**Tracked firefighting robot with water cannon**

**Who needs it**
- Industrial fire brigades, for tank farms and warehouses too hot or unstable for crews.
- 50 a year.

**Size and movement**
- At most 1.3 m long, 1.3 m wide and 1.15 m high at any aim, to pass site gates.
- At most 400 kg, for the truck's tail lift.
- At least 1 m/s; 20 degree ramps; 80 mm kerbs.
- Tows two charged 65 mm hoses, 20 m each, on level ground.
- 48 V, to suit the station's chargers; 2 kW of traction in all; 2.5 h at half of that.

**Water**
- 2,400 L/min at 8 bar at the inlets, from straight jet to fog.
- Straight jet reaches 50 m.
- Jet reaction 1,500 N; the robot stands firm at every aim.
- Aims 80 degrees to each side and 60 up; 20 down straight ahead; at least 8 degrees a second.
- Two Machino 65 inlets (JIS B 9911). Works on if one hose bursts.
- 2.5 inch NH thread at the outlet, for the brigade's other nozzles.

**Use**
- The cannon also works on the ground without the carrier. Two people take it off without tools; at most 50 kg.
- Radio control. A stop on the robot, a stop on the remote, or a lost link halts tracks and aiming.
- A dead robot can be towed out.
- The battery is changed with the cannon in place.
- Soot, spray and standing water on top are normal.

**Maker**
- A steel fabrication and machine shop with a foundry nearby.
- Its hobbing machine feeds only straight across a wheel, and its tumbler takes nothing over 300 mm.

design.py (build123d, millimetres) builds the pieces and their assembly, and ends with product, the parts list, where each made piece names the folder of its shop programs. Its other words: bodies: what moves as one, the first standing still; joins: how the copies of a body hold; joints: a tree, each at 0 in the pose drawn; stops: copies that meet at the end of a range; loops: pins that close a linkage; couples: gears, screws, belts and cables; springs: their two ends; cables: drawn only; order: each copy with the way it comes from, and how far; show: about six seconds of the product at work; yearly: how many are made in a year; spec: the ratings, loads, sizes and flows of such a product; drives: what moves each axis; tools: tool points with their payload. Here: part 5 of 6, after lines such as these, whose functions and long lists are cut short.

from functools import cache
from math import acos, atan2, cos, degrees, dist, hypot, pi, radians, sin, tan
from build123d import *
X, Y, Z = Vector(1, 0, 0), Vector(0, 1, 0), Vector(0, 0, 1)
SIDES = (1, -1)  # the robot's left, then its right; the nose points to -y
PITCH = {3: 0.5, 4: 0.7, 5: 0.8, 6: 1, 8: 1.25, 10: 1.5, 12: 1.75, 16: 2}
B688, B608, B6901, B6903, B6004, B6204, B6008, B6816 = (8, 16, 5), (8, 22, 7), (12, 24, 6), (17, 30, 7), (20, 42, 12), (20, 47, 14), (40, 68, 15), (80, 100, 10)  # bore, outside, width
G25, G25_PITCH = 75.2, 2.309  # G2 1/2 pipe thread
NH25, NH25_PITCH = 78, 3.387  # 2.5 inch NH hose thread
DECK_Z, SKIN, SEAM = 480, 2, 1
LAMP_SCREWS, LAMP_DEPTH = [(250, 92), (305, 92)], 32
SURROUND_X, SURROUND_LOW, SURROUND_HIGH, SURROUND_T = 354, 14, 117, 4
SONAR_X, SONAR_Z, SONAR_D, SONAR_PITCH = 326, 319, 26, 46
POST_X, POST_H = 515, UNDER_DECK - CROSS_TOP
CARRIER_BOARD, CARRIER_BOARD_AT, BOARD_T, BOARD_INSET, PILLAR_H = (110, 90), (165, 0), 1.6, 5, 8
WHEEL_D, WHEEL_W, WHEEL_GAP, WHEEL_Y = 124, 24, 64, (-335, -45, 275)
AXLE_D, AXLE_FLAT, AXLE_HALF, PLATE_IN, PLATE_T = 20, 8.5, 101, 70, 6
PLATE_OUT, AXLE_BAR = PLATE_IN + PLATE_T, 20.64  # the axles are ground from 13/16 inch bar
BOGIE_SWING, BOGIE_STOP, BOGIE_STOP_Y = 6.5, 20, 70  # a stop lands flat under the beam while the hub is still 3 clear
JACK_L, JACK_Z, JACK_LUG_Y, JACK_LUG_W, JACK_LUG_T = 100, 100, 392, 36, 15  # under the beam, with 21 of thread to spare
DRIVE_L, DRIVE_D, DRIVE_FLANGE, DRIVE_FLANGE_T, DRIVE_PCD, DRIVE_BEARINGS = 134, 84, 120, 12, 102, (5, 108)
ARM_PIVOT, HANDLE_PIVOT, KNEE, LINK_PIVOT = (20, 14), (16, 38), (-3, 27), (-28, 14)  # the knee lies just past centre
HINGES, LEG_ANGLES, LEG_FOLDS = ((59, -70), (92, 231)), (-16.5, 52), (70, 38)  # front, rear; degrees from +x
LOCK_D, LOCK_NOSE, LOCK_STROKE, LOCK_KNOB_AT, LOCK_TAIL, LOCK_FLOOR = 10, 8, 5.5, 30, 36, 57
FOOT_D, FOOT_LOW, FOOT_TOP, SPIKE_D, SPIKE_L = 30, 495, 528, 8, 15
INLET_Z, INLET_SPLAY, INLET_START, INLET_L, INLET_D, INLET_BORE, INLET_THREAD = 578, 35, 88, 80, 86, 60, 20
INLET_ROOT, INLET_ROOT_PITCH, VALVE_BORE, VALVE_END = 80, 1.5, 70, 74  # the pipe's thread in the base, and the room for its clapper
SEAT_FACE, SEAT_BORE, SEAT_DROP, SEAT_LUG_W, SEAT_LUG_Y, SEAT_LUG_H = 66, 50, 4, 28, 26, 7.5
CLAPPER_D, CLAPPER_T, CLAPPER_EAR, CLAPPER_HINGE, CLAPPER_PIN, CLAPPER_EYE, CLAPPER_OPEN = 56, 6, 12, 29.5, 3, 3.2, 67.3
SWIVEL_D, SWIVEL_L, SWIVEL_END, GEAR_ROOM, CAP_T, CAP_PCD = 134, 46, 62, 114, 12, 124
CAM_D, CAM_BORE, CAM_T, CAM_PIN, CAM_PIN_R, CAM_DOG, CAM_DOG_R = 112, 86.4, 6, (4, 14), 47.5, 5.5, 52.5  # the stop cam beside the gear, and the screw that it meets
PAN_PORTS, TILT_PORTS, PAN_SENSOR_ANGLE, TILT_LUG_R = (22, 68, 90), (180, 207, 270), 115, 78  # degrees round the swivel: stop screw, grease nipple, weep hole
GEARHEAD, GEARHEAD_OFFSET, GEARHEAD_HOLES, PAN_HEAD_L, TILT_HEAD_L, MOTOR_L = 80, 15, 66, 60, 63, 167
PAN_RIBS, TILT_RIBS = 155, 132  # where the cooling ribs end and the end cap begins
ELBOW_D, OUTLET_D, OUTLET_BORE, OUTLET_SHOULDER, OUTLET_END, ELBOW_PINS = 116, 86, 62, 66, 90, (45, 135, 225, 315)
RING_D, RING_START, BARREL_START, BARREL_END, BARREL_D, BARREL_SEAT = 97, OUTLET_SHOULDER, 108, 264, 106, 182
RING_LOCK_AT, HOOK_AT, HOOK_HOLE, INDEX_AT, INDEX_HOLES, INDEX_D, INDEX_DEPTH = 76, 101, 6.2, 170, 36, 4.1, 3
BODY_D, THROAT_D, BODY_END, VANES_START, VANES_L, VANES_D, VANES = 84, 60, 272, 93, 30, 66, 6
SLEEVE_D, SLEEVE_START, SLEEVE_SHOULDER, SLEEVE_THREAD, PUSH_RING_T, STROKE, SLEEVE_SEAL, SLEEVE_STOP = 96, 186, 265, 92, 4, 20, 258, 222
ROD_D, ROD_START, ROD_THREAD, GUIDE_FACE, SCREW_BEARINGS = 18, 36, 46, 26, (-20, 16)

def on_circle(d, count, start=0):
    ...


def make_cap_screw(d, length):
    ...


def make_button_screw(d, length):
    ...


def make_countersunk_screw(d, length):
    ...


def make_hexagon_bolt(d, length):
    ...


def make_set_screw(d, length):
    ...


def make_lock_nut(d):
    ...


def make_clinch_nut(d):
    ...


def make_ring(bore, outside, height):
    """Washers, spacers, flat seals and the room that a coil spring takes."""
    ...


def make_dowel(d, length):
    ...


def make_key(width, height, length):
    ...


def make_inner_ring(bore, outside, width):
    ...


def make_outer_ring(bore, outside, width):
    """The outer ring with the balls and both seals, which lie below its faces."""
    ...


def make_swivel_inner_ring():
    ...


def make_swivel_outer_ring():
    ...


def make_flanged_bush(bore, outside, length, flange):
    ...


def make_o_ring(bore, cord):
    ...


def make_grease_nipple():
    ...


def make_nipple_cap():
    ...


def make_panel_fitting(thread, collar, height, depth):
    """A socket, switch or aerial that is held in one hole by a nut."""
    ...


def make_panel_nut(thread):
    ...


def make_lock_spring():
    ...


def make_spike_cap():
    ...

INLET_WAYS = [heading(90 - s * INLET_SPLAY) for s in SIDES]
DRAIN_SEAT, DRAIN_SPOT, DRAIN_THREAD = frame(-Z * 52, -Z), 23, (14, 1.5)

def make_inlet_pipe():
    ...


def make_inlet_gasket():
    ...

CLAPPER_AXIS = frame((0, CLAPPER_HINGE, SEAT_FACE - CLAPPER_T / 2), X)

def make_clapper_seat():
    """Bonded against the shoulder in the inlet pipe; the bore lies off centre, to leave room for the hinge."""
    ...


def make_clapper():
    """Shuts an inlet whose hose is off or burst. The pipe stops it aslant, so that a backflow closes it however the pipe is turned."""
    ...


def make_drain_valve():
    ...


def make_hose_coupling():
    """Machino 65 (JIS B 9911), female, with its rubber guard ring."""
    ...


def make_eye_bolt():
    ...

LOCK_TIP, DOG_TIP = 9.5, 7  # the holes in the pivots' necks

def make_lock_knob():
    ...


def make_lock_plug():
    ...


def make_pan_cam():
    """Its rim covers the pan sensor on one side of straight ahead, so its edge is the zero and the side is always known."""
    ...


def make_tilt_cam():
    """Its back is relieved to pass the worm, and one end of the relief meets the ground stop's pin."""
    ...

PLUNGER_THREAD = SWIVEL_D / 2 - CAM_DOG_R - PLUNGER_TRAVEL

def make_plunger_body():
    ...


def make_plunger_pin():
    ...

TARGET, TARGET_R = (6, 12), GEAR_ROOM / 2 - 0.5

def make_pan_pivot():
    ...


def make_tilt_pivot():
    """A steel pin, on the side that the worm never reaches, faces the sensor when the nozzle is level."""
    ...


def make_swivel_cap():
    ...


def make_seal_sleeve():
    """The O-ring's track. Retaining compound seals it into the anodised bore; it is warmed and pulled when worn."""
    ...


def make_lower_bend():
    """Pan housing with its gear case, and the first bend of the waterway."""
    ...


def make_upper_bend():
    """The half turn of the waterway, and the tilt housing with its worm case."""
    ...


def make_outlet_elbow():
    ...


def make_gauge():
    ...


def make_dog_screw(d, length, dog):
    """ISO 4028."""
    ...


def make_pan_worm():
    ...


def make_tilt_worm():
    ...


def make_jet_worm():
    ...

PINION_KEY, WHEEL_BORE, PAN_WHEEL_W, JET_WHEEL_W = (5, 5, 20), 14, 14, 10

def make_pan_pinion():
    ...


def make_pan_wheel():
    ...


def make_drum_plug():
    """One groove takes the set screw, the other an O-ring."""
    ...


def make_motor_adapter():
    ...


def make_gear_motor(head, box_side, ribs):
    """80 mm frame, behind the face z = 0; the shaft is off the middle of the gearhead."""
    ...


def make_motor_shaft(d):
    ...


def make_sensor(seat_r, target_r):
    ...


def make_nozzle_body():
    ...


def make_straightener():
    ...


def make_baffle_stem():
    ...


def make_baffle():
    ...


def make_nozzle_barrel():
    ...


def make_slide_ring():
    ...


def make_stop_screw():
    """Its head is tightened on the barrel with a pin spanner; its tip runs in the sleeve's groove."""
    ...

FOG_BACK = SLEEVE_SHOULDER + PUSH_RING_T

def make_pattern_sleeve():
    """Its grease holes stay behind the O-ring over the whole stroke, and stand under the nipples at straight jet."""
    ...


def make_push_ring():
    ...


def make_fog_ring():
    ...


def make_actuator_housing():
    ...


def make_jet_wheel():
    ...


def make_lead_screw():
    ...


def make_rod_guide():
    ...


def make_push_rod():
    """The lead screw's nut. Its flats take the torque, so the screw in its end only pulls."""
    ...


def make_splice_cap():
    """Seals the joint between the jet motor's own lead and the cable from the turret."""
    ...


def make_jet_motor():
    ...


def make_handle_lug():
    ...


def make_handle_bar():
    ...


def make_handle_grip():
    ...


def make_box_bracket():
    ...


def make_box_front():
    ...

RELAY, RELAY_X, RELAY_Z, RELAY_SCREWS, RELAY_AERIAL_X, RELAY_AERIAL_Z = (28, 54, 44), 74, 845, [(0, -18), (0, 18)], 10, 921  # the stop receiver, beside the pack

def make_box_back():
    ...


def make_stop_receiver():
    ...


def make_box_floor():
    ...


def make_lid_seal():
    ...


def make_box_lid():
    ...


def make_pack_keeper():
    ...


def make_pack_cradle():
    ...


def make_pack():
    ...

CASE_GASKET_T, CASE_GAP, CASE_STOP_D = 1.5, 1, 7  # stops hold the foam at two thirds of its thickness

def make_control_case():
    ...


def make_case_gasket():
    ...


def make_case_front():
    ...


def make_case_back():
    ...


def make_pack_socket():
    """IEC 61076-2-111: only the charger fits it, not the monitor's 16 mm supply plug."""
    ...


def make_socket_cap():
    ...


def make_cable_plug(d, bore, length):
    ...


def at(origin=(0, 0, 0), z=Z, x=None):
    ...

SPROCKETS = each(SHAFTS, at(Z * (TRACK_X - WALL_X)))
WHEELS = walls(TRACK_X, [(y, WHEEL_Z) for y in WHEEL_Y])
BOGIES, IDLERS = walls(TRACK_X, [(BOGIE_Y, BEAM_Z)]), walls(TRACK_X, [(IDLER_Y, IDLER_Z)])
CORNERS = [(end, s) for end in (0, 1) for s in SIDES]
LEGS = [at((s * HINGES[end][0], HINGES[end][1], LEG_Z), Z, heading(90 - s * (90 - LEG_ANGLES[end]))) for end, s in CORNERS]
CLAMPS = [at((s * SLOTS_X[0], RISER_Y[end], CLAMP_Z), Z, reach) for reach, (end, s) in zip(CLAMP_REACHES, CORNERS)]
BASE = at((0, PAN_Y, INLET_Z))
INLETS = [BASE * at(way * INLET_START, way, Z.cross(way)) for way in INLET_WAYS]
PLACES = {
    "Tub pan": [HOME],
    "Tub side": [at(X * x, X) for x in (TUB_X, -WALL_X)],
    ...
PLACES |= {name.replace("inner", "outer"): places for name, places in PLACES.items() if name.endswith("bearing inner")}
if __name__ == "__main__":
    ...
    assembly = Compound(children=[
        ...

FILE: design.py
        *[place * piece for piece in [make_dowel(4, 45)] for place in PLACES["Lock peg"]],  # Lock peg
        *[place * piece for piece in [make_lock_spring()] for place in PLACES["Lock spring"]],  # Lock spring
        *[place * piece for piece in [make_spike_cap()] for place in PLACES["Spike cap"]],  # Spike cap
        *[place * piece for piece in [make_eye_bolt()] for place in PLACES["Eye bolt"]],  # Eye bolt
        *[place * piece for piece in [make_inlet_gasket()] for place in PLACES["Inlet gasket"]],  # Inlet gasket
        *[place * piece for piece in [make_inlet_pipe()] for place in PLACES["Inlet pipe"]],  # Inlet pipe
        *[place * piece for piece in [make_clapper_seat()] for place in PLACES["Clapper seat"]],  # Clapper seat
        *[place * piece for piece in [make_clapper()] for place in PLACES["Clapper"]],  # Clapper
        *[place * piece for piece in [make_dowel(CLAPPER_PIN, SEAT_LUG_W)] for place in PLACES["Clapper pin"]],  # Clapper pin
        *[place * piece for piece in [make_drain_valve()] for place in PLACES["Drain valve"]],  # Drain valve
        *[place * piece for piece in [make_hose_coupling()] for place in PLACES["Hose coupling"]],  # Hose coupling
        *[place * piece for piece in [make_lock_knob()] for place in PLACES["Lock knob"]],  # Lock knob
        *[place * piece for piece in [make_lock_plug()] for place in PLACES["Lock plug"]],  # Lock plug
        *[place * piece for piece in [make_pan_pivot()] for place in PLACES["Pan pivot"]],  # Pan pivot
        *[place * piece for piece in [make_tilt_pivot()] for place in PLACES["Tilt pivot"]],  # Tilt pivot
        *[place * piece for piece in [make_pan_cam()] for place in PLACES["Pan cam"]],  # Pan cam
        *[place * piece for piece in [make_tilt_cam()] for place in PLACES["Tilt cam"]],  # Tilt cam
        *[place * piece for piece in [make_dowel(*CAM_PIN)] for place in PLACES["Cam pin"]],  # Cam pin
        *[place * piece for piece in [make_dog_screw(8, 16, CAM_DOG)] for place in PLACES["Pan stop screw"]],  # Pan stop screw
        *[place * piece for piece in [make_dog_screw(8, 25, CAM_DOG)] for place in PLACES["Tilt stop screw"]],  # Tilt stop screw
        *[place * piece for piece in [make_plunger_body()] for place in PLACES["Ground stop"]],  # Ground stop
        *[place * piece for piece in [make_plunger_pin()] for place in PLACES["Ground stop pin"]],  # Ground stop pin
        *[place * piece for piece in [make_dowel(*TARGET)] for place in PLACES["Sensor pin"]],  # Sensor pin
        *[place * piece for piece in [make_o_ring(74, 3)] for place in PLACES["Pivot seal"]],  # Pivot seal
        *[place * piece for piece in [make_seal_sleeve()] for place in PLACES["Seal sleeve"]],  # Seal sleeve
        *[place * piece for piece in [make_o_ring(70, 3)] for place in PLACES["Neck seal"]],  # Neck seal
        *[place * piece for piece in [make_swivel_inner_ring()] for place in PLACES["Swivel bearing inner"]],  # Swivel bearing inner
        *[place * piece for piece in [make_swivel_outer_ring()] for place in PLACES["Swivel bearing outer"]],  # Swivel bearing outer
        *[place * piece for piece in [make_swivel_cap()] for place in PLACES["Swivel cap"]],  # Swivel cap
        *[place * piece for piece in [make_cap_screw(5, 16)] for place in PLACES["Swivel screw"]],  # Swivel screw
        *[place * piece for piece in [make_lower_bend()] for place in PLACES["Lower bend"]],  # Lower bend
        *[place * piece for piece in [make_upper_bend()] for place in PLACES["Upper bend"]],  # Upper bend
        *[place * piece for piece in [make_outlet_elbow()] for place in PLACES["Outlet elbow"]],  # Outlet elbow
        *[place * piece for piece in [make_gauge()] for place in PLACES["Gauge"]],  # Gauge
        *[place * piece for piece in [make_splice_cap()] for place in PLACES["Splice cap"]],  # Splice cap
        *[place * piece for piece in [make_dog_screw(10, 20, DOG_TIP - 0.1)] for place in PLACES["Elbow screw"]],  # Elbow screw
        *[place * piece for piece in [make_pan_pinion()] for place in PLACES["Pan pinion"]],  # Pan pinion
        *[place * piece for piece in [make_pan_wheel()] for place in PLACES["Pan wheel"]],  # Pan wheel
        *[place * piece for piece in [make_key(*PINION_KEY)] for place in PLACES["Pinion key"]],  # Pinion key
        *[place * piece for piece in [make_flanged_bush(10.03, 12, 10, 18)] for place in PLACES["Pinion bush"]],  # Pinion bush
        *[place * piece for piece in [make_drum_plug()] for place in PLACES["Drum plug"]],  # Drum plug
        *[place * piece for piece in [make_o_ring(43, 2)] for place in PLACES["Drum seal"]],  # Drum seal
        *[place * piece for piece in [make_set_screw(5, 8)] for place in PLACES["Drum screw"]],  # Drum screw
        *[place * piece for piece in [make_pan_worm()] for place in PLACES["Pan worm"]],  # Pan worm
        *[place * piece for piece in [make_tilt_worm()] for place in PLACES["Tilt worm"]],  # Tilt worm
        *[place * piece for piece in [make_jet_worm()] for place in PLACES["Jet worm"]],  # Jet worm
        *[place * piece for piece in [make_inner_ring(*B6903)] for place in PLACES["Large worm bearing inner"]],  # Large worm bearing inner
        *[place * piece for piece in [make_outer_ring(*B6903)] for place in PLACES["Large worm bearing outer"]],  # Large worm bearing outer
        *[place * piece for piece in [make_inner_ring(*B6901)] for place in PLACES["Worm bearing inner"]],  # Worm bearing inner
        *[place * piece for piece in [make_outer_ring(*B6901)] for place in PLACES["Worm bearing outer"]],  # Worm bearing outer
        *[place * piece for piece in [make_inner_ring(*B688)] for place in PLACES["Small bearing inner"]],  # Small bearing inner
        *[place * piece for piece in [make_outer_ring(*B688)] for place in PLACES["Small bearing outer"]],  # Small bearing outer
        *[place * piece for piece in [make_inner_ring(*B608)] for place in PLACES["Lead screw bearing inner"]],  # Lead screw bearing inner
        *[place * piece for piece in [make_outer_ring(*B608)] for place in PLACES["Lead screw bearing outer"]],  # Lead screw bearing outer
        *[place * piece for piece in [make_motor_adapter()] for place in PLACES["Motor adapter"]],  # Motor adapter
        *[place * piece for piece in [make_countersunk_screw(5, 16)] for place in PLACES["Adapter screw"]],  # Adapter screw
        *[place * piece for piece in [make_gear_motor(PAN_HEAD_L, 1, PAN_RIBS)] for place in PLACES["Pan motor"]],  # Pan motor
        *[place * piece for piece in [make_motor_shaft(12)] for place in PLACES["Pan motor shaft"]],  # Pan motor shaft
        *[place * piece for piece in [make_cap_screw(5, 65)] for place in PLACES["Pan motor screw"]],  # Pan motor screw
        *[place * piece for piece in [make_gear_motor(TILT_HEAD_L, -1, TILT_RIBS)] for place in PLACES["Tilt motor"]],  # Tilt motor
        *[place * piece for piece in [make_motor_shaft(12)] for place in PLACES["Tilt motor shaft"]],  # Tilt motor shaft
        *[place * piece for piece in [make_cap_screw(5, 70)] for place in PLACES["Tilt motor screw"]],  # Tilt motor screw
        *[place * piece for piece in [make_sensor(SWIVEL_D / 2, CAM_D / 2)] for place in PLACES["Pan sensor"]],  # Pan sensor
        *[place * piece for piece in [make_sensor(TILT_LUG_R, TARGET_R)] for place in PLACES["Tilt sensor"]],  # Tilt sensor
        *[place * piece for piece in [make_nozzle_body()] for place in PLACES["Nozzle body"]],  # Nozzle body
        *[place * piece for piece in [make_ring(OUTLET_BORE, 79, VANES_START - OUTLET_END + 0.5)] for place in PLACES["Nozzle gasket"]],  # Nozzle gasket
        *[place * piece for piece in [make_dog_screw(6, 8, 4)] for place in PLACES["Nozzle lock screw"]],  # Nozzle lock screw
        *[place * piece for piece in [make_straightener()] for place in PLACES["Straightener"]],  # Straightener
        *[place * piece for piece in [make_baffle_stem()] for place in PLACES["Baffle stem"]],  # Baffle stem
        *[place * piece for piece in [make_baffle()] for place in PLACES["Baffle"]],  # Baffle
        *[place * piece for piece in [make_ring(6.4, 17, 3)] for place in PLACES["Baffle washer"]],  # Baffle washer
        *[place * piece for piece in [make_hexagon_bolt(6, 16)] for place in PLACES["Baffle screw"]],  # Baffle screw
        *[place * piece for piece in [make_nozzle_barrel()] for place in PLACES["Nozzle barrel"]],  # Nozzle barrel
        *[place * piece for piece in [make_dog_screw(6, 12, INDEX_D - 0.1)] for place in PLACES["Barrel screw"]],  # Barrel screw
        *[place * piece for piece in [make_stop_screw()] for place in PLACES["Stop screw"]],  # Stop screw
        *[place * piece for piece in [make_grease_nipple()] for place in PLACES["Grease nipple"]],  # Grease nipple
        *[place * piece for piece in [make_nipple_cap()] for place in PLACES["Nipple cap"]],  # Nipple cap
        *[place * piece for piece in [make_o_ring(78, 3)] for place in PLACES["Sleeve seal"]],  # Sleeve seal
        *[place * piece for piece in [make_slide_ring()] for place in PLACES["Slide ring"]],  # Slide ring
        *[place * piece for piece in [make_pattern_sleeve()] for place in PLACES["Pattern sleeve"]],  # Pattern sleeve
        *[place * piece for piece in [make_push_ring()] for place in PLACES["Push ring"]],  # Push ring
        *[place * piece for piece in [make_fog_ring()] for place in PLACES["Fog ring"]],  # Fog ring
        *[place * piece for piece in [make_actuator_housing()] for place in PLACES["Actuator housing"]],  # Actuator housing
        *[place * piece for piece in [make_cap_screw(5, 14)] for place in PLACES["Actuator screw"]],  # Actuator screw
        *[place * piece for piece in [make_lead_screw()] for place in PLACES["Lead screw"]],  # Lead screw
        *[place * piece for piece in [make_jet_wheel()] for place in PLACES["Jet wheel"]],  # Jet wheel
        *[place * piece for piece in [make_dowel(3, 16)] for place in PLACES["Wheel pin"]],  # Wheel pin
        *[place * piece for piece in [make_rod_guide()] for place in PLACES["Rod guide"]],  # Rod guide
        *[place * piece for piece in [make_o_ring(ROD_D, 2)] for place in PLACES["Rod seal"]],  # Rod seal
        *[place * piece for piece in [make_push_rod()] for place in PLACES["Push rod"]],  # Push rod
        *[place * piece for piece in [make_ring(6.4, 18, 1.6)] for place in PLACES["Rod washer"]],  # Rod washer
        *[place * piece for piece in [make_button_screw(6, 20)] for place in PLACES["Rod screw"]],  # Rod screw
        *[place * piece for piece in [make_jet_motor()] for place in PLACES["Jet motor"]],  # Jet motor
        *[place * piece for piece in [make_motor_shaft(8)] for place in PLACES["Jet motor shaft"]],  # Jet motor shaft
        *[place * piece for piece in [make_cap_screw(4, 16)] for place in PLACES["Jet motor screw"]],  # Jet motor screw
        *[place * piece for piece in [make_handle_lug()] for place in PLACES["Handle lug"]],  # Handle lug
        *[place * piece for piece in [make_cap_screw(6, 16)] for place in PLACES["Handle screw"]],  # Handle screw
        *[place * piece for piece in [make_handle_bar()] for place in PLACES["Handle bar"]],  # Handle bar
        *[place * piece for piece in [make_handle_grip()] for place in PLACES["Handle grip"]],  # Handle grip
        *[place * piece for piece in [make_box_bracket()] for place in PLACES["Box bracket"]],  # Box bracket
        *[place * piece for piece in [make_countersunk_screw(6, 16)] for place in PLACES["Bracket screw"]],  # Bracket screw
        *[place * piece for piece in [make_box_front()] for place in PLACES["Box front"]],  # Box front
        *[place * piece for piece in [make_box_back()] for place in PLACES["Box back"]],  # Box back
        *[place * piece for piece in [make_box_floor()] for place in PLACES["Box floor"]],  # Box floor
        *[place * piece for piece in [make_lid_seal()] for place in PLACES["Lid seal"]],  # Lid seal
        *[place * piece for piece in [make_box_lid()] for place in PLACES["Box lid"]],  # Box lid
        *[place * piece for piece in [make_button_screw(6, 16)] for place in PLACES["Box screw"]],  # Box screw
        *[place * piece for piece in [make_lock_nut(6)] for place in PLACES["Box nut"]],  # Box nut
        *[place * piece for piece in [make_pack()] for place in PLACES["Pack"]],  # Pack
        *[place * piece for piece in [make_stop_receiver()] for place in PLACES["Stop receiver"]],  # Stop receiver
        *[place * piece for piece in [make_button_screw(4, 8)] for place in PLACES["Receiver screw"]],  # Receiver screw
        *[place * piece for piece in [make_pack_cradle()] for place in PLACES["Pack cradle"]],  # Pack cradle
        *[place * piece for piece in [make_pack_keeper()] for place in PLACES["Pack keeper"]],  # Pack keeper
        *[place * piece for piece in [make_button_screw(6, 8)] for place in PLACES["Keeper screw"]],  # Keeper screw
        *[place * piece for piece in [make_clinch_nut(6)] for place in PLACES["Keeper nut"]],  # Keeper nut
        *[place * piece for piece in [make_button_screw(3, 6)] for place in PLACES["Lid screw"]],  # Lid screw
        *[place * piece for piece in [make_clinch_nut(3)] for place in PLACES["Lid nut"]],  # Lid nut
        *[place * piece for piece in [make_panel_fitting(16, 19, 11, 10)] for place in PLACES["Power socket"]],  # Power socket
        *[place * piece for piece in [make_panel_fitting(16, 19, 7, 22)] for place in PLACES["Power switch"]],  # Power switch
        *[place * piece for piece in [make_panel_nut(16)] for place in PLACES["Socket nut"]],  # Socket nut
        *[place * piece for piece in [make_pack_socket()] for place in PLACES["Pack charge socket"]],  # Pack charge socket
        *[place * piece for piece in [make_socket_cap()] for place in PLACES["Pack socket cap"]],  # Pack socket cap
        *[place * piece for piece in [make_panel_nut(12)] for place in PLACES["Pack socket nut"]],  # Pack socket nut
        *[place * piece for piece in [make_cable_plug(19, 15, 40)] for place in PLACES["Power plug"]],  # Power plug
        *[place * piece for piece in [make_panel_fitting(20, 28, 11, 10)] for place in PLACES["Motor socket"]],  # Motor socket
        *[place * piece for piece in [make_panel_nut(20)] for place in PLACES["Motor socket nut"]],  # Motor socket nut
        *[place * piece for piece in [make_cable_plug(33, 24, 68)] for place in PLACES["Motor plug"]],  # Motor plug
        *[place * piece for piece in [make_control_case()] for place in PLACES["Control case"]],  # Control case
        *[place * piece for piece in [make_case_front()] for place in PLACES["Case front"]],  # Case front
        *[place * piece for piece in [make_case_back()] for place in PLACES["Case back"]],  # Case back
        *[place * piece for piece in [make_case_gasket()] for place in PLACES["Case gasket"]],  # Case gasket
        *[place * piece for piece in [make_ring(4.3, CASE_STOP_D, CASE_GAP)] for place in PLACES["Case spacer"]],  # Case spacer
        *[place * piece for piece in [make_button_screw(6, 12)] for place in PLACES["Case mount screw"]],  # Case mount screw
        *[place * piece for piece in [make_button_screw(4, 12)] for place in PLACES["Case screw"]],  # Case screw
    ])


# ======== The product

S235, S355, DC01, C45 = "mild steel S235", "structural steel S355", "steel DC01", "steel C45"
A356 = "aluminium A356"  # heat treated to T6 before it is machined
FOAM = "foam"  # closed-cell EPDM
AL6061, AL6063, AL5052 = "aluminium 6061-T6", "aluminium 6063-T6", "aluminium 5052-H32"
SS303, SS304, SS316, SS420, BRASS, BRONZE = "stainless steel 303", "stainless steel 304", "stainless steel 316", "stainless steel 420", "brass C360", "phosphor bronze"
RED, GREY, BLACK, RUBBER, PLASTIC = "#d3122a paint", "#34373a paint", "black paint", "black rubber", "black plastic"
ZINC, STAINLESS, DARK_STEEL, ALUMINIUM = "zinc steel", "stainless steel", "blackened steel", "aluminium"
SATIN_BLACK, HARD_ANODISED = "#1c1c1e paint", "hard anodised aluminium"
TRACK_MOTOR = "brushless gear motor 48 V 1000 W, 3000 rpm, planetary gearbox 28:1 with hollow shaft, Hall sensors, spring brake 8 N m with hand release lever"
PAN_MOTOR = "DC gear motor 80 mm, 24 V 40 W, 20:1, 150 rpm, 2 N m, encoder, IP65"
TILT_MOTOR = "DC gear motor 80 mm, 24 V 40 W, 36:1, 83 rpm, 3.3 N m, encoder, IP65"
NOZZLE_MOTOR = "DC motor 60 mm, 24 V 25 W, 3200 rpm, 0.075 N m, IP65"
TOGGLE_CLAMP = "horizontal toggle clamp, long arm, M8 spindle, holds 3 kN"
SWIVEL_BEARING = "sealed stainless four-point contact thin section ball bearing, 80 x 100 x 10"
SONAR = "ultrasonic range sensor with bezel, 5 V, IP67"
PLUNGER = "stainless mini index plunger M10 x 1, pin 5, travel 5, with rest position"


def thread(is_male, d, pitch, start, end):
    return {"male": is_male, "d": d, "pitch": pitch, "from": list(start), "to": list(end)}


def male(d, start, end, xy=(0, 0), pitch=None):
    return thread(True, d, pitch or PITCH[d], (*xy, start), (*xy, end))


def female(d, start, end, xy=(0, 0), pitch=None):
    return thread(False, d, pitch or PITCH[d], (*xy, start), (*xy, end))


def made(folder, material, finish, *threads):
    return {"folder": folder, "material": material, "finish": finish, **({"threads": list(threads)} if threads else {})}


def unit(name, material, finish, grams, *threads, **more):
    return {"bought": name, "material": material, "finish": finish, "grams": grams, **({"threads": list(threads)} if threads else {}), **more}


def every(*names):
    """All copies of these pieces; a copy's own name stands for itself."""
    return [copy for name in names for copy in ([f"{name}-{k + 1}" for k in range(len(PLACES[name]))] if name in PLACES else [name])]


def share(k, count, *names):
    """The k-th of count equal shares of each piece's copies: one side's, one wheel's, one leg's."""
    return [copy for name in names for size in [len(PLACES[name]) // count] for copy in every(name)[k * size:(k + 1) * size]]


def place_of(copy):
    name, _, number = copy.rpartition("-")
    return PLACES[name][int(number) - 1]


def point(place, x=0, y=0, z=0):
    return [round(v, 3) for v in (place * Pos(x, y, z)).position]


def direction(place, way=Z):
    return [round(v, 6) + 0.0 for v in (place * Pos(way)).position - place.position]


def joined(kind, firsts, seconds):
    """Joins each copy of one piece with its share of another's."""
    a, b = (every(names) if isinstance(names, str) else names for names in (firsts, seconds))
    count = max(len(a), len(b))
    return [[a[k * len(a) // count], b[k * len(b) // count], kind] for k in range(count)]


def joint(name, kind, parent, place, way=Z, **more):
    return {"name": name, "type": kind, "on": parent, "moves": name, "at": point(place), "axis": direction(place, way), **more}


def put(copies, way=None, travel=120, **more):
    return {"put": every(*([copies] if isinstance(copies, str) else copies)), **({"from": list(way), "travel": travel} if way is not None else {}), **more}


def fit(*names, way=Z, travel=60):
    """Steps that bring each copy in along an axis of its own, piece after piece."""
    batches = {}
    for copy in every(*names):
        batches.setdefault((copy.rpartition("-")[0], *direction(place_of(copy), way)), []).append(copy)
    return [put(copies, key[1:], travel) for key, copies in batches.items()]


def bearing(name, number, way=Z, travel=120):
    rings = [f"{name} {ring}-{number}" for ring in ("outer", "inner")]
    return put(rings, direction(place_of(rings[0]), way), travel)


def group(name, steps_aside, way=None, travel=200, **more):
    return [{"group": name, "steps": steps_aside}, put("@" + name, way, travel, **more)]


pieces = {
    "Tub pan": made("tub_pan", S235, GREY),
    "Tub side": made("tub_side", S355, GREY),
    "Front bulkhead": made("front_bulkhead", S235, GREY),
    "Rear bulkhead": made("rear_bulkhead", S235, GREY),
    "Hatch sill": made("hatch_sill", S235, GREY),
    "Cross bar": made("cross_bar", S235, GREY),
    "Top frame": made("top_frame", S235, GREY),
    "Rail pedestal": made("rail_pedestal", S235, GREY),
    "Door frame": made("door_frame", S235, GREY),
    "Floor stud": made("floor_stud", S235, GREY),
    "Ballast plate": made("ballast_plate", S235, GREY),
    "Left cheek": made("left_cheek", S235, RED),
    "Right cheek": made("right_cheek", S235, RED),
    "Cheek screw": {"bought": "ISO4762 M6x10", "finish": STAINLESS},
    "Cheek nut": {"bought": "CLINCH M6", "finish": STAINLESS},
    "Grommet": unit("cable grommet, 4 mm bore, for a 10 mm hole in 6 mm plate, EPDM", "rubber", RUBBER, 1),
    "Lamp grommet": unit("cable grommet, 5 mm bore, for a 10 mm hole in 3 mm plate, EPDM", "rubber", RUBBER, 1),
    "Breather": unit("membrane vent plug M12 x 1 with seal, IP68", "PA6", PLASTIC, 3, male(12, 0, -10, pitch=1)),
    "Breather nut": unit("panel nut M12 x 1", "brass", "nickel", 4, female(12, 0, 4, pitch=1)),
    "Hatch gasket": made("hatch_gasket", FOAM, RUBBER),
    "Hatch spacer": unit("spacer sleeve 5.3 x 10 x 2", "stainless steel", STAINLESS, 1),
    "Hatch": made("hatch", AL5052, ALUMINIUM),
    "Hatch screw": {"bought": "ISO4762 M5x16", "finish": STAINLESS},
    "Deck rail": made("deck_rail", AL6063, ALUMINIUM),
    "Rail screw": {"bought": "ISO4762 M5x25", "finish": STAINLESS},
    "Louvre spacer": unit("spacer sleeve 5.3 x 20 x 20", "aluminium", ALUMINIUM, 16),
    "Louvre": made("louvre", DC01, BLACK),
    "Louvre screw": {"bought": "ISO7380 M5x30", "finish": DARK_STEEL},
    "Cover post": unit("hexagon standoff M4 x 40, male and female, 8 across flats", "stainless steel", STAINLESS, 17, male(4, 0, -6), female(4, POST_H, POST_H - 10)),
    "Deck": made("deck", DC01, RED),
    "Nose panel": made("nose_panel", DC01, RED),
    "Rear panel": made("rear_panel", DC01, RED),
    "Left cover": made("left_cover", DC01, RED),
    "Right cover": made("right_cover", DC01, RED),
    "Deck screw": {"bought": "ISO7380 M6x10", "finish": STAINLESS},
    "Cover screw": {"bought": "ISO7380 M4x8", "finish": DARK_STEEL},
    "Nose screw": {"bought": "ISO7380 M6x10", "finish": STAINLESS},
    "Rear screw": {"bought": "ISO7380 M4x6", "finish": STAINLESS},
    "Door gasket": made("door_gasket", FOAM, RUBBER),
    "Door spacer": unit("spacer sleeve 5.3 x 10 x 2", "stainless steel", STAINLESS, 1),
    "Service door": made("service_door", DC01, RED),
    "Door screw": unit("knurled thumb screw DIN 464 M5 x 12, A2", "stainless steel", STAINLESS, 16, male(5, 0, -12)),
    "Lamp surround": made("lamp_surround", S235, BLACK),
    "Visor screw": {"bought": "ISO7380 M4x6", "finish": STAINLESS},
    "Left headlamp": unit("LED headlamp 12 V 15 W, IP67, left", "PC", "white plastic", 180, *[female(4, -SURROUND_T, -SURROUND_T - 8, (x, v)) for x, v in LAMP_SCREWS]),
    "Right headlamp": unit("LED headlamp 12 V 15 W, IP67, right", "PC", "white plastic", 180, *[female(4, -SURROUND_T, -SURROUND_T - 8, (-x, v)) for x, v in LAMP_SCREWS]),
    "Lamp screw": {"bought": "ISO7380 M4x10", "finish": DARK_STEEL},
    "Light bar": unit("LED light bar 12 V 4 W, 340 long, IP67", "PC", "#e6d8d8 plastic", 30),
    "Light bar screw": {"bought": "ISO7380 M3x5", "finish": STAINLESS},
    "Sonar": unit(SONAR, "aluminium", ALUMINIUM, 45, *[female(4, 0, -6, (0, k * SONAR_PITCH / 2)) for k in SIDES]),
    "Sonar bezel": unit(SONAR, "brass", "chrome", 12),
    "Sonar screw": {"bought": "ISO7380 M4x10", "finish": STAINLESS},
    "Radar": unit("obstacle radar 77 GHz, 12 V 2 W, IP67", "PBT", PLASTIC, 130),
    "Radar seal": {"bought": "ORING 15x2.5"},
    "Radar screw": {"bought": "ISO7380 M4x25", "finish": STAINLESS},
    "Battery": unit("LiFePO4 battery pack 48 V 75 Ah with protection circuit (BMS) and thermistor", "steel", "#27405e paint", 37500),
    "Battery strap": made("battery_strap", S235, ZINC),
    "Battery rail": made("battery_rail", S235, ZINC),
    "Pedestal screw": {"bought": "ISO4762 M6x16", "finish": STAINLESS},
    "Strap screw": {"bought": "ISO4762 M6x12", "finish": STAINLESS},
    "Battery plug": unit("battery plug 175 A, 2 poles, keyed", "PC", "grey plastic", 150),
    "Driver shelf": made("driver_shelf", AL5052, ALUMINIUM),
    "Control shelf": made("control_shelf", AL5052, ALUMINIUM),
    "Shelf screw": {"bought": "ISO4762 M6x12", "finish": STAINLESS},
    "Motor driver": unit("brushless motor driver 48 V 60 A with Hall input and brake output", "aluminium", ALUMINIUM, 1000),
    "Contactor": unit("DC contactor 48 V 150 A with precharge resistor, 12 V coil", "PA6", PLASTIC, 430),
    "Fuse": unit("fuse 125 A 58 V in its holder", "PA6", PLASTIC, 130),
    "Stop transmitter": unit("wireless emergency stop transmitter 868 MHz, 12 V 1 W, with input for an NC contact", "ABS", PLASTIC, 70),
    "Converter": unit("DC-DC converter 48 V to 12 V 10 A, fused", "aluminium", ALUMINIUM, 290),
    "Receiver": unit("radio receiver 2.4 GHz 5 V with failsafe", "ABS", PLASTIC, 40),
    "Remote stop receiver": unit("wireless emergency stop receiver 868 MHz, 12 V 1 W, with two force-guided relays, drops in 0.3 s", "ABS", PLASTIC, 90),
    "Minus busbar": unit("busbar terminal block 150 A, covered", "PA6", PLASTIC, 120),
    "Unit screw": {"bought": "ISO4762 M4x8", "finish": STAINLESS},
    "Board pillar": unit("hexagon standoff M3 x 8, male and female", "brass", "brass", 2, male(3, 0, -3), female(3, PILLAR_H, 1)),
    "Carrier board": made("carrier_board", "FR4", "green plastic"),
    "Monitor board": made("monitor_board", "FR4", "green plastic"),
    "Radio module": unit("serial radio module 2.4 GHz, 5 V, with failsafe and aerial socket", "FR4", "green plastic", 3),
    "Board screw": {"bought": "ISO4762 M3x6", "finish": STAINLESS},
    "Stop button": unit("emergency stop button 22 mm, 40 mm head, twist release, 2 NC, IP65", "PA6", "red plastic", 56, male(22, 0, -13, pitch=1.5)),
    "Isolator": unit("battery isolator switch 48 V 200 A, IP67", "PA6", PLASTIC, 180, male(22, 0, -13, pitch=1.5)),
    "Charge socket": unit("charging socket 58 V 20 A with cap, IP67", "PA6", PLASTIC, 40, male(22, 0, -13, pitch=1.5)),
    "Charge fuse": unit("fuse 10 x 38, 30 A 58 V, in a panel holder with screw cap, IP67", "PA6", PLASTIC, 40, male(22, 0, -13, pitch=1.5)),
    "Control fuse": unit("fuse 10 x 38, 5 A 58 V, in a panel holder with screw cap, IP67", "PA6", PLASTIC, 40, male(22, 0, -13, pitch=1.5)),
    "Brake release": unit("pull knob with twin Bowden cables, turn to lock, 1 NC contact, IP65", "stainless steel", PLASTIC, 260, male(22, 0, -13, pitch=1.5)),
    "Switch nut": unit("panel nut M22 x 1.5", "brass", "nickel", 8, female(22, 0, 4, pitch=1.5)),
    "Aerial": unit("stub aerial 2.4 GHz, bulkhead M12, IP67", "TPE", PLASTIC, 25, male(12, 0, -10, pitch=1)),
    "Aerial nut": unit("panel nut M12 x 1", "brass", "nickel", 4, female(12, 0, 4, pitch=1)),
    "Stop aerial": unit("quarter-wave whip aerial 868 MHz, bulkhead M12, IP67", "TPE", PLASTIC, 25, male(12, 0, -10, pitch=1)),
    "Stop aerial nut": unit("panel nut M12 x 1", "brass", "nickel", 4, female(12, 0, 4, pitch=1)),
    "Drive motor": unit(TRACK_MOTOR, "steel", BLACK, 12500, *[female(8, 0, -18, p) for p in on_circle(DRIVE_PCD, 4, 45)]),
    "Drive output": unit(TRACK_MOTOR, "steel", "steel", 530),
    "Drive housing": made("drive_housing", AL6061, SATIN_BLACK),
    "Drive screw": {"bought": "ISO4762 M8x30", "finish": STAINLESS},
    "Drive bearing inner": unit("sealed ball bearing 6008-2RS, 40 x 68 x 15", "bearing steel", "ground steel", 66),
    "Drive bearing outer": unit("sealed ball bearing 6008-2RS, 40 x 68 x 15", "bearing steel", "ground steel", 124),
    "Shaft seal": unit("rotary shaft seal 50 x 68 x 8, type AS, nbr", "rubber", RUBBER, 30),
    "Drive shaft": made("drive_shaft", C45, ZINC),
    "Shaft circlip": unit("external retaining ring (circlip) for a 40 mm shaft, 1.75 thick", "spring steel", DARK_STEEL, 6, flexible=True),
    "Drive key": unit("parallel key DIN6885 A 10 x 8 x 40, steel C45", "steel", "steel", 24),
    "Sprocket": made("sprocket", "ductile iron", RED),
    "Sprocket washer": unit("washer DIN 440 M12, 14 x 44 x 4", "steel", ZINC, 42),
    "Sprocket screw": {"bought": "ISO4762 M12x25", "finish": STAINLESS},
    "Track": unit("endless rubber track belt 150 x 52 x 47, steel cord, flame retardant", "rubber", RUBBER, 8500),
    "Track beam": made("track_beam", S355, BLACK),
    "Front outrigger": made("front_outrigger", S355, BLACK),
    "Rear outrigger": made("rear_outrigger", S355, BLACK),
    "Outrigger flange": made("outrigger_flange", S355, BLACK),
    "Flange screw": {"bought": "ISO4762 M12x20", "finish": STAINLESS},
    "Outer fork": made("outer_fork", S355, BLACK),
    "Inner fork": made("inner_fork", S355, BLACK),
    "Bogie sleeve": made("bogie_sleeve", S235, BLACK),
    "Bogie bush": unit("flanged plain bush 16 x 18 x 17, flange 24, plastic", "POM", "grey plastic", 2),
    "Bogie pin": made("bogie_pin", C45, ZINC),
    "Outer bogie plate": made("outer_bogie_plate", S355, BLACK),
    "Inner bogie plate": made("inner_bogie_plate", S355, BLACK),
    "Bogie stop": made("bogie_stop", S355, BLACK),
    "Bogie washer": unit("large washer ISO 7093 M10, 10.5 x 30 x 2.5", "stainless steel", STAINLESS, 12),
    "Bogie screw": {"bought": "ISO7380 M10x25", "finish": STAINLESS},
    "Wheel hub": made("wheel_hub", S235, ZINC),
    "Road wheel": made("road_wheel", AL6061, SATIN_BLACK),
    "Wheel circlip": unit("external retaining ring (circlip) for a 50 mm shaft, 2 thick", "spring steel", DARK_STEEL, 10, flexible=True),
    "Wheel bearing inner": {"bought": "BEARING 6004"},
    "Wheel bearing outer": {"bought": "BEARING 6004"},
    "Hub spacer": made("hub_spacer", S235, ZINC),
    "Axle spacer": made("axle_spacer", S235, ZINC),
    "Wheel axle": made("wheel_axle", C45, ZINC, *[male(16, s * AXLE_HALF, s * (PLATE_OUT + 2.8)) for s in SIDES]),
    "Axle washer": {"bought": "ISO7089 M16", "finish": STAINLESS},
    "Axle nut": {"bought": "ISO7040 M16", "finish": STAINLESS},
    "Idler carrier": made("idler_carrier", S355, BLACK),
    "Carrier washer": {"bought": "ISO7089 M8", "finish": STAINLESS},
    "Carrier screw": {"bought": "ISO4762 M8x16", "finish": STAINLESS},
    "Jack lug": made("jack_lug", S355, BLACK),
    "Jack screw": {"bought": f"ISO4017 M12x{JACK_L}", "finish": STAINLESS},
    "Jack nut": {"bought": "ISO4032 M12", "finish": STAINLESS},
    "Idler bearing inner": {"bought": "BEARING 6204"},
    "Idler bearing outer": {"bought": "BEARING 6204"},
    "Carrier spacer": made("carrier_spacer", S235, ZINC),
    "Idler spacer": made("idler_spacer", S235, ZINC),
    "Idler axle": made("idler_axle", C45, ZINC),
    "Idler wheel": made("idler_wheel", AL6061, SATIN_BLACK),
    "Idler washer": unit("heavy washer DIN 6340 M10, 10.5 x 28 x 4, black", "steel", DARK_STEEL, 16),
    "Idler screw": {"bought": "ISO7380 M10x25", "finish": DARK_STEEL},
    "Slot nut": unit("T-slot nut M8 for a 10 mm slot", "steel", ZINC, 22, female(8, 2, -8)),
    "Riser plate": made("riser_plate", S235, RED),
    "Riser tube": made("riser_tube", S235, RED),
    "Riser washer": {"bought": "ISO7089 M8", "finish": STAINLESS},
    "Riser screw": {"bought": "ISO4762 M8x20", "finish": STAINLESS},
    "Clamp base": unit(TOGGLE_CLAMP, "steel", ZINC, 110),
    "Clamp arm": unit(TOGGLE_CLAMP, "steel", ZINC, 80),
    "Clamp handle": unit(TOGGLE_CLAMP, "steel", ZINC, 60),

    "Clamp link": unit(TOGGLE_CLAMP, "steel", ZINC, 15),
    "Clamp grip": unit(TOGGLE_CLAMP, "PVC", "red plastic", 25),
    "Clamp spindle": unit(TOGGLE_CLAMP, "steel", ZINC, 35),
    "Clamp pad": unit(TOGGLE_CLAMP, "rubber", RUBBER, 6),
    "Clamp screw": {"bought": "ISO7380 M5x14", "finish": STAINLESS},
    "Clamp nut": {"bought": "ISO7040 M5", "finish": STAINLESS},
    "Monitor base": made("monitor_base", A356, RED, *[thread(False, INLET_ROOT, INLET_ROOT_PITCH, way * INLET_START, way * (INLET_START - INLET_THREAD)) for way in INLET_WAYS]),
    "Front yoke": made("front_yoke", S355, ZINC),
    "Rear yoke": made("rear_yoke", S355, BLACK),
    "Yoke screw": {"bought": "ISO4762 M10x35", "finish": STAINLESS},
    "Yoke plate": made("yoke_plate", SS304, STAINLESS),
    "Yoke plate screw": {"bought": "ISO7380 M5x10", "finish": STAINLESS},
    "Leg knuckle": made("leg_knuckle", S355, BLACK),
    "Leg tube": made("leg_tube", S355, BLACK),
    "Leg foot": made("leg_foot", S235, BLACK, female(10, 0, 18)),
    "Spike": made("spike", SS420, STAINLESS, male(10, FOOT_LOW - DECK_Z + 15, FOOT_LOW - DECK_Z + 3)),
    "Leg pin": made("leg_pin", C45, ZINC),
    "Leg circlip": unit("external retaining ring (circlip) for a 12 mm shaft, 1 thick", "spring steel", DARK_STEEL, 1, flexible=True),
    "Lock pin": made("lock_pin", SS303, STAINLESS),
    "Lock peg": unit("grooved pin with centre grooves ISO 8742, 4 x 45", "stainless steel", STAINLESS, 4),
    "Lock spring": made("lock_spring", SS304, STAINLESS),
    "Spike cap": unit("rubber ferrule 18 x 36 x 44 on a cord", "rubber", RUBBER, 40),
    "Eye bolt": unit("stainless lifting eye with M8 x 13 stud, 20 mm ring", "stainless steel", STAINLESS, 55, male(8, 0, -13)),
    "Inlet gasket": made("inlet_gasket", "rubber EPDM", RUBBER),
    "Inlet pipe": made("inlet_pipe", AL6061, "#a8142e paint", male(INLET_ROOT, -INLET_THREAD, -3, pitch=INLET_ROOT_PITCH), male(G25, INLET_L + INLET_THREAD, INLET_L + 4, pitch=G25_PITCH)),
    "Clapper seat": made("clapper_seat", AL6061, HARD_ANODISED),
    "Clapper": made("clapper", SS304, STAINLESS),
    "Clapper pin": unit("grooved pin ISO 8740, 3 x 28", "stainless steel", STAINLESS, 1.5),
    "Drain valve": unit("automatic ball drip drain M14 x 1.5 with sealing ring, shuts above 0.3 bar, 16 bar", "stainless steel", STAINLESS, 30, male(DRAIN_THREAD[0], 0, -10, pitch=DRAIN_THREAD[1])),
    "Hose coupling": unit("Machino 65 hose coupling, female, G2 1/2, with gasket and guard ring", "aluminium", SATIN_BLACK, 620, female(G25, 0, 21, pitch=G25_PITCH)),
    "Lock knob": made("lock_knob", BRASS, "brass", male(12, -30, -3)),
    "Lock plug": made("lock_plug", BRASS, "brass", male(12, -30, -3)),
    "Pan pivot": made("pan_pivot", BRONZE, "bronze"),
    "Tilt pivot": made("tilt_pivot", BRONZE, "bronze"),
    "Pan cam": made("pan_cam", S355, ZINC),
    "Tilt cam": made("tilt_cam", S355, ZINC),
    "Cam pin": unit("grooved pin ISO 8740, 4 x 14", "stainless steel", STAINLESS, 1.4),
    "Pan stop screw": unit("set screw with dog point DIN 915 M8 x 1 x 16, A2", "stainless steel", STAINLESS, 5, male(8, 0, -12, pitch=1)),
    "Tilt stop screw": unit("set screw with dog point DIN 915 M8 x 1 x 25, A2", "stainless steel", STAINLESS, 8, male(8, 0, -21, pitch=1)),
    "Ground stop": unit(PLUNGER, "stainless steel", STAINLESS, 10, male(10, 0, -PLUNGER_THREAD, pitch=1)),
    "Ground stop pin": unit(PLUNGER, "stainless steel", PLASTIC, 8),
    "Sensor pin": unit("grooved pin ISO 8740, 6 x 12", "steel", "steel", 3),
    "Pivot seal": {"bought": "ORING 74x3"},
    "Seal sleeve": made("seal_sleeve", SS316, STAINLESS),
    "Neck seal": {"bought": "ORING 70x3"},
    "Swivel bearing inner": unit(SWIVEL_BEARING, "stainless steel", "ground steel", 52),
    "Swivel bearing outer": unit(SWIVEL_BEARING, "stainless steel", "ground steel", 98),
    "Swivel cap": made("swivel_cap", AL6061, RED),
    "Swivel screw": {"bought": "ISO4762 M5x16", "finish": STAINLESS},
    "Lower bend": made("lower_bend", A356, RED),
    "Upper bend": made("upper_bend", A356, RED),
    "Outlet elbow": made("outlet_elbow", A356, RED, thread(True, NH25, NH25_PITCH, -Y * OUTLET_END, -Y * (OUTLET_SHOULDER + 6))),
    "Gauge": unit("miniature pressure gauge 25 mm, 0 to 16 bar, back entry M8 x 1", "stainless steel", STAINLESS, 40, male(8, 0, -8, pitch=1)),
    "Splice cap": unit("heat-shrink cable end cap 22 x 58 over two crimp terminals", "rubber", RUBBER, 12),
    "Elbow screw": unit("set screw with dog point ISO 4028 M10 x 20, A2", "stainless steel", STAINLESS, 9, male(10, 0, -15)),
    "Pan pinion": made("pan_pinion", C45, "steel"),
    "Pan wheel": made("pan_wheel", BRONZE, "bronze"),
    "Pinion key": unit("parallel key DIN6885 A 5 x 5 x 20, steel C45", "steel", "steel", 4),
    "Pinion bush": unit("flanged plain bush 10 x 12 x 10, flange 18, plastic", "POM", "grey plastic", 1),
    "Drum plug": made("drum_plug", AL6061, SATIN_BLACK),
    "Drum seal": {"bought": "ORING 43x2"},
    "Drum screw": {"bought": "ISO4026 M5x8", "finish": STAINLESS},
    "Pan worm": made("pan_worm", SS420, STAINLESS),
    "Tilt worm": made("tilt_worm", SS420, STAINLESS),
    "Jet worm": made("jet_worm", SS303, STAINLESS),
    "Large worm bearing inner": {"bought": "BEARING 6903"},
    "Large worm bearing outer": {"bought": "BEARING 6903"},
    "Worm bearing inner": {"bought": "BEARING 6901"},
    "Worm bearing outer": {"bought": "BEARING 6901"},
    "Small bearing inner": {"bought": "BEARING 688"},
    "Small bearing outer": {"bought": "BEARING 688"},
    "Lead screw bearing inner": {"bought": "BEARING 608"},
    "Lead screw bearing outer": {"bought": "BEARING 608"},
    "Motor adapter": made("motor_adapter", AL5052, SATIN_BLACK),
    "Adapter screw": {"bought": "ISO10642 M5x16", "finish": STAINLESS},
    "Pan motor": unit(PAN_MOTOR, "aluminium", BLACK, 2100),
    "Pan motor shaft": unit(PAN_MOTOR, "steel", "steel", 22),
    "Pan motor screw": {"bought": "ISO4762 M5x65", "finish": STAINLESS},
    "Tilt motor": unit(TILT_MOTOR, "aluminium", BLACK, 2200),
    "Tilt motor shaft": unit(TILT_MOTOR, "steel", "steel", 22),
    "Tilt motor screw": {"bought": "ISO4762 M5x70", "finish": STAINLESS},
    "Pan sensor": unit("inductive proximity switch M8, flush, range 2 mm, 24 V, IP67", "stainless steel", STAINLESS, 15, male(8, 0, -10, pitch=1)),
    "Tilt sensor": unit("inductive proximity switch M8, flush, range 2 mm, 24 V, IP67", "stainless steel", STAINLESS, 15, male(8, 0, -20, pitch=1)),
    "Nozzle body": made("nozzle_body", AL6061, SATIN_BLACK, female(NH25, RING_START, 86, pitch=NH25_PITCH)),
    "Nozzle gasket": unit("hose gasket 2.5 inch, EPDM", "rubber", RUBBER, 8),
    "Nozzle lock screw": unit("set screw M6 x 8 with nylon tip, A2", "stainless steel", STAINLESS, 1, male(6, 0, -5)),
    "Straightener": made("straightener", AL6061, HARD_ANODISED, female(10, VANES_L, 0)),
    "Baffle stem": made("baffle_stem", SS303, STAINLESS, male(10, VANES_START + VANES_L - 22, VANES_START + VANES_L - 3)),
    "Baffle": made("baffle", AL6061, SATIN_BLACK),
    "Baffle washer": unit("heavy washer DIN 7349 M6, 6.4 x 17 x 3", "stainless steel", STAINLESS, 5),
    "Baffle screw": {"bought": "ISO4017 M6x16", "finish": STAINLESS},
    "Nozzle barrel": made("nozzle_barrel", AL6061, RED),
    "Barrel screw": unit("set screw with dog point ISO 4028 M6 x 12, A2", "stainless steel", STAINLESS, 2, male(6, 0, -9)),
    "Stop screw": made("stop_screw", SS303, RED, male(10, -4.6, -1.5, pitch=1)),
    "Grease nipple": unit("grease nipple M6, short thread, straight", "brass", "brass", 3, male(6, 0, -4)),
    "Nipple cap": unit("dust cap for a grease nipple", "TPE", "yellow plastic", 0.5),
    "Sleeve seal": {"bought": "ORING 78x3"},
    "Slide ring": unit("split PTFE guide ring 81 x 84 x 6", "PTFE", "grey plastic", 5, flexible=True),
    "Pattern sleeve": made("pattern_sleeve", AL6061, HARD_ANODISED, male(SLEEVE_THREAD, FOG_BACK + 7, FOG_BACK, pitch=1.5)),
    "Push ring": made("push_ring", SS304, STAINLESS),
    "Fog ring": made("fog_ring", AL6061, "#77736e paint", female(SLEEVE_THREAD, FOG_BACK, FOG_BACK + 8, pitch=1.5)),
    "Actuator housing": made("actuator_housing", A356, RED, female(30, GUIDE_FACE, GUIDE_FACE - 13, pitch=1.5)),
    "Actuator screw": {"bought": "ISO4762 M5x14", "finish": STAINLESS},
    "Lead screw": made("lead_screw", SS303, STAINLESS, male(12, 35, 80)),
    "Jet wheel": made("jet_wheel", BRONZE, "bronze"),
    "Wheel pin": unit("grooved pin ISO 8740, 3 x 16", "stainless steel", STAINLESS, 1),
    "Rod guide": made("rod_guide", AL6061, SATIN_BLACK, male(30, 15, GUIDE_FACE - 3, pitch=1.5)),
    "Rod seal": {"bought": "ORING 18x2"},
    "Push rod": made("push_rod", "acetal (POM)", PLASTIC, female(12, ROD_START, ROD_START + ROD_THREAD)),
    "Rod washer": unit("large washer ISO 7093 M6, 6.4 x 18 x 1.6", "stainless steel", STAINLESS, 3),
    "Rod screw": {"bought": "ISO7380 M6x20", "finish": STAINLESS},
    "Jet motor": unit(NOZZLE_MOTOR, "aluminium", BLACK, 850),
    "Jet motor shaft": unit(NOZZLE_MOTOR, "steel", "steel", 10),
    "Jet motor screw": {"bought": "ISO4762 M4x16", "finish": STAINLESS},
    "Handle lug": made("handle_lug", AL6061, RED),
    "Handle screw": {"bought": "ISO4762 M6x16", "finish": STAINLESS},
    "Handle bar": made("handle_bar", AL6061, ALUMINIUM),
    "Handle grip": unit("rubber handle grip, 115 long, for an 18 mm bar", "rubber", RUBBER, 60),
    "Box bracket": made("box_bracket", AL5052, SATIN_BLACK),
    "Bracket screw": {"bought": "ISO10642 M6x16", "finish": STAINLESS},
    "Box front": made("box_front", DC01, RED),
    "Box back": made("box_back", DC01, RED),
    "Box floor": made("box_floor", DC01, RED),
    "Lid seal": made("lid_seal", FOAM, RUBBER),
    "Box lid": made("box_lid", DC01, RED),
    "Box screw": {"bought": "ISO7380 M6x16", "finish": STAINLESS},
    "Box nut": {"bought": "ISO7040 M6", "finish": STAINLESS},
    "Pack": unit("lithium battery pack 24 V 10 Ah with fuse, protection circuit (BMS), thermistor and a diode-blocked charge port", "PVC", "blue plastic", 1500),
    "Stop receiver": unit("wireless emergency stop receiver 868 MHz, 24 V 1 W, with force-guided relays 10 A", "ABS", PLASTIC, 80, *[female(4, 0, 8, p) for p in RELAY_SCREWS]),
    "Receiver screw": {"bought": "ISO7380 M4x8", "finish": STAINLESS},
    "Pack cradle": made("pack_cradle", FOAM, RUBBER),
    "Pack keeper": made("pack_keeper", S235, ZINC),
    "Keeper screw": {"bought": "ISO7380 M6x8", "finish": STAINLESS},
    "Keeper nut": {"bought": "CLINCH M6", "finish": STAINLESS},
    "Lid screw": {"bought": "ISO7380 M3x6", "finish": STAINLESS},
    "Lid nut": {"bought": "CLINCH M3", "finish": STAINLESS},
    "Power socket": unit("round panel socket 16 mm, 2 pins, 24 V 10 A, IP67", "brass", "nickel", 14, male(16, 0, -10, pitch=1)),
    "Power switch": unit("latching push switch 16 mm, 24 V 10 A, IP67", "stainless steel", STAINLESS, 14, male(16, 0, -10, pitch=1)),
    "Socket nut": unit("panel nut M16 x 1", "brass", "nickel", 5, female(16, 0, 4, pitch=1)),
    "Pack charge socket": unit("charging socket M12, T-coded, 30 V 4 A, IP67", "brass", "nickel", 10, male(12, 0, -10, pitch=1), male(12, 3, 9, pitch=1)),
    "Pack socket cap": unit("sealing cap M12 x 1 on a tether, IP67", "brass", "nickel", 7, female(12, 0, 7, pitch=1)),
    "Pack socket nut": unit("panel nut M12 x 1", "brass", "nickel", 4, female(12, 0, 4, pitch=1)),
    "Power plug": unit("round cable plug 16 mm, keyed, 2 contacts, 24 V 10 A, IP67", "brass", "nickel", 22),
    "Motor socket": unit("sealed panel socket 20 mm, 12 pins, 24 V 5 A", "PA6", PLASTIC, 14, male(20, 0, -10, pitch=1)),
    "Motor socket nut": unit("panel nut M20 x 1", "PA6", PLASTIC, 2, female(20, 0, 4, pitch=1)),
    "Motor plug": unit("sealed cable plug 20 mm, keyed, 12 contacts, 24 V 5 A", "PA6", PLASTIC, 35),
    "Control case": made("control_case", AL6063, ALUMINIUM),
    "Case front": made("case_front", AL5052, SATIN_BLACK),
    "Case back": made("case_back", AL5052, SATIN_BLACK),
    "Case gasket": made("case_gasket", FOAM, RUBBER),
    "Case spacer": unit("spacer sleeve 4.3 x 7 x 1", "stainless steel", STAINLESS, 0.2),
    "Case mount screw": {"bought": "ISO7380 M6x12", "finish": STAINLESS},
    "Case screw": {"bought": "ISO7380 M4x12", "finish": STAINLESS},
}

SIDE_NAMES = ("left", "right")
WHEEL_NAMES = [f"{side} road wheel {k + 1}" for side in SIDE_NAMES for k in range(len(WHEEL_Y))]
CORNER_NAMES = [f"{end} {side}" for end in ("front", "rear") for side in SIDE_NAMES]
CLAMP_OPEN, LIFT = 125, 30

UNCLAMPED = {f"{corner} handle": CLAMP_OPEN for corner in CORNER_NAMES}

bodies = {"hull": ["Tub pan-1"]}
joints, couples, loops, stops, springs = [], [], [], [], []
for k, side in enumerate(SIDE_NAMES):
    bodies[f"{side} sprocket"] = share(k, 2, "Drive shaft", "Drive output", "Drive key", "Drive bearing inner", "Shaft circlip", "Sprocket", "Sprocket washer", "Sprocket screw")
    bodies[f"{side} idler"] = share(k, 2, "Idler axle", "Idler wheel", "Idler bearing inner", "Idler spacer", "Carrier spacer", "Idler washer", "Idler screw")
    bodies[f"{side} bogie"] = share(k, 2, "Bogie pin", "Outer bogie plate", "Inner bogie plate", "Bogie stop", "Bogie washer", "Bogie screw") + [
        copy for w in (3 * k + 1, 3 * k + 2) for copy in share(w, 6, "Wheel axle", "Wheel bearing inner", "Hub spacer", "Axle spacer", "Axle washer", "Axle nut")]
    joints += [joint(f"{side} sprocket", "hinge", "hull", SPROCKETS[k], Z * SIDES[k]), joint(f"{side} idler", "hinge", "hull", IDLERS[k], Z * SIDES[k]),
               joint(f"{side} bogie", "hinge", "hull", BOGIES[k], Z * SIDES[k], range=[-BOGIE_SWING, BOGIE_SWING], holds_by="load")]  # the ground rocks it
    stops += [{"joint": f"{side} bogie", "at": s * BOGIE_SWING, "between": [stop, f"Track beam-{k + 1}"]} for s, stop in zip(SIDES, share(k, 2, "Bogie stop"))]
    couples.append({"follows": f"{side} idler", "drive": f"{side} sprocket", "between": [f"Idler wheel-{2 * k + 1}", f"Sprocket-{k + 1}"], "belt": f"Track-{k + 1}"})
for w, name in enumerate(WHEEL_NAMES):
    k, side = w // 3, SIDE_NAMES[w // 3]
    bodies[name] = share(w, 6, "Wheel hub", "Road wheel", "Wheel circlip", "Wheel bearing outer")
    joints.append(joint(name, "hinge", f"{side} bogie" if w % 3 else "hull", WHEELS[w], Z * SIDES[k]))
    couples.append({"follows": name, "drive": f"{side} sprocket", "between": [f"Road wheel-{2 * w + 1}", f"Sprocket-{k + 1}"], "belt": f"Track-{k + 1}"})

bodies["monitor"] = every("Monitor base", "Front yoke", "Rear yoke", "Yoke screw", "Yoke plate", "Yoke plate screw", "Eye bolt", "Inlet gasket", "Inlet pipe", "Clapper seat", "Clapper pin", "Drain valve",
                          "Hose coupling", "Lock knob", "Lock plug", "Pan pivot", "Pan cam") + share(0, 2, "Pivot seal", "Neck seal", "Cam pin", "Swivel bearing inner")
joints.append(joint("monitor", "slide", "hull", BASE, range=[0, LIFT], comes_out=True, holds_by="hand", after=UNCLAMPED))  # lifted off by its handle; in use the four clamps hold it down and the front spikes locate it
for k, side in enumerate(SIDE_NAMES):
    bodies[f"{side} clapper"] = share(k, 2, "Clapper")
    joints.append(joint(f"{side} clapper", "hinge", "monitor", INLETS[k] * CLAPPER_AXIS.location, range=[0, CLAPPER_OPEN], holds_by="load"))
    stops += [{"joint": f"{side} clapper", "at": angle, "between": share(k, 2, "Clapper", other)} for angle, other in ((0, "Clapper seat"), (CLAPPER_OPEN, "Inlet pipe"))]
for k, (corner, (end, s)) in enumerate(zip(CORNER_NAMES, CORNERS)):
    pivots = [CLAMPS[k] * at((x, 0, z), -Y) for x, z in (ARM_PIVOT, HANDLE_PIVOT, LINK_PIVOT, KNEE)]
    yoke_copy, knuckle = ("Front yoke-1", "Rear yoke-1")[end], f"Leg knuckle-{k + 1}"
    bodies[f"{corner} clamp"] = share(k, 4, "Clamp arm", "Clamp spindle", "Clamp pad")
    bodies[f"{corner} handle"] = share(k, 4, "Clamp handle", "Clamp grip")
    bodies[f"{corner} link"] = share(k, 4, "Clamp link")
    bodies[f"{corner} leg"] = share(k, 4, "Leg knuckle", "Leg tube", "Leg foot", "Spike", "Leg pin", "Leg circlip", "Lock spring")
    bodies[f"{corner} lock"] = share(k, 4, "Lock pin", "Lock peg")
    joints += [joint(f"{corner} clamp", "hinge", "hull", pivots[0]), joint(f"{corner} link", "hinge", "hull", pivots[2]),
               joint(f"{corner} handle", "hinge", f"{corner} clamp", pivots[1], -Z, range=[0, CLAMP_OPEN], holds_by=share(k, 4, "Clamp handle", "Clamp arm")),
               joint(f"{corner} leg", "hinge", "monitor", LEGS[k], Z * s, range=[0, LEG_FOLDS[end]], after={**UNCLAMPED, "monitor": LIFT, f"{corner} lock": LOCK_STROKE}, holds_by=[f"Lock pin-{k + 1}", yoke_copy]),
               joint(f"{corner} lock", "slide", f"{corner} leg", LEGS[k] * at(X * LOCK_KNOB_AT), X, range=[0, LOCK_STROKE])]
    loops.append({"between": [f"{corner} handle", f"{corner} link"], "at": point(pivots[3]), "axis": direction(pivots[3])})
    stops += [{"joint": f"{corner} leg", "at": angle, "between": [knuckle, yoke_copy]} for angle in (0, LEG_FOLDS[end])]
    stops += [{"joint": f"{corner} lock", "at": 0, "between": [f"Lock pin-{k + 1}", yoke_copy]}, {"joint": f"{corner} lock", "at": LOCK_STROKE, "between": [f"Lock peg-{k + 1}", knuckle]}]
    springs.append({"copy": f"Lock spring-{k + 1}", "from": [f"{corner} leg", point(LEGS[k], LOCK_FLOOR)], "to": [f"{corner} lock", point(LEGS[k], LOCK_TAIL)]})

bodies["pan"] = every(
    "Lower bend", "Upper bend", "Swivel cap", "Swivel screw", "Swivel bearing outer", "Pinion bush", "Drum plug", "Drum seal", "Drum screw", "Large worm bearing outer", "Worm bearing outer-1", "Worm bearing outer-2",
    "Motor adapter", "Adapter screw", "Pan motor", "Pan motor screw", "Tilt motor", "Tilt motor screw", "Pan sensor", "Tilt sensor", "Pan stop screw", "Tilt stop screw", "Stop receiver", "Receiver screw", "Handle lug", "Handle screw", "Handle bar", "Handle grip",
    "Box bracket", "Bracket screw", "Box front", "Box back", "Box floor", "Lid seal", "Box lid", "Box screw", "Box nut", "Pack", "Pack cradle", "Pack keeper", "Keeper screw", "Keeper nut", "Lid screw", "Lid nut",
    "Seal sleeve", "Ground stop", "Stop aerial-3", "Stop aerial nut-3", "Pack charge socket", "Pack socket cap", "Pack socket nut", "Power socket", "Power switch", "Socket nut", "Power plug", "Motor socket", "Motor socket nut", "Motor plug",
    "Control case", "Case front", "Case back", "Case gasket", "Case spacer", "Case mount screw", "Case screw", "Monitor board", "Radio module") + share(1, 2, "Board pillar", "Board screw", "Aerial", "Aerial nut", "Grease nipple")
bodies["pan pinion"] = every("Pan pinion", "Pan wheel", "Pinion key")
bodies["pan worm"] = every("Pan worm", "Pan motor shaft", "Large worm bearing inner-1", "Worm bearing inner-1")
bodies["tilt worm"] = every("Tilt worm", "Tilt motor shaft", "Large worm bearing inner-2", "Worm bearing inner-2")
bodies["tilt"] = every(
    "Outlet elbow", "Tilt pivot", "Tilt cam", "Sensor pin", "Gauge", "Splice cap", "Elbow screw", "Nozzle body", "Nozzle gasket", "Nozzle lock screw", "Nipple cap", "Straightener", "Baffle stem", "Baffle", "Baffle washer", "Baffle screw", "Nozzle barrel", "Barrel screw", "Stop screw", "Slide ring",
    "Sleeve seal", "Actuator housing", "Actuator screw", "Rod guide", "Rod seal", "Jet motor", "Jet motor screw", "Worm bearing outer-3", "Small bearing outer",
    "Lead screw bearing outer") + share(1, 2, "Pivot seal", "Neck seal", "Cam pin", "Swivel bearing inner") + share(0, 2, "Grease nipple")
bodies["pattern"] = every("Pattern sleeve", "Push ring", "Fog ring", "Push rod", "Rod washer", "Rod screw")
bodies["lead screw"] = every("Lead screw", "Jet wheel", "Wheel pin", "Lead screw bearing inner")
bodies["jet worm"] = every("Jet worm", "Jet motor shaft", "Worm bearing inner-3", "Small bearing inner-1")
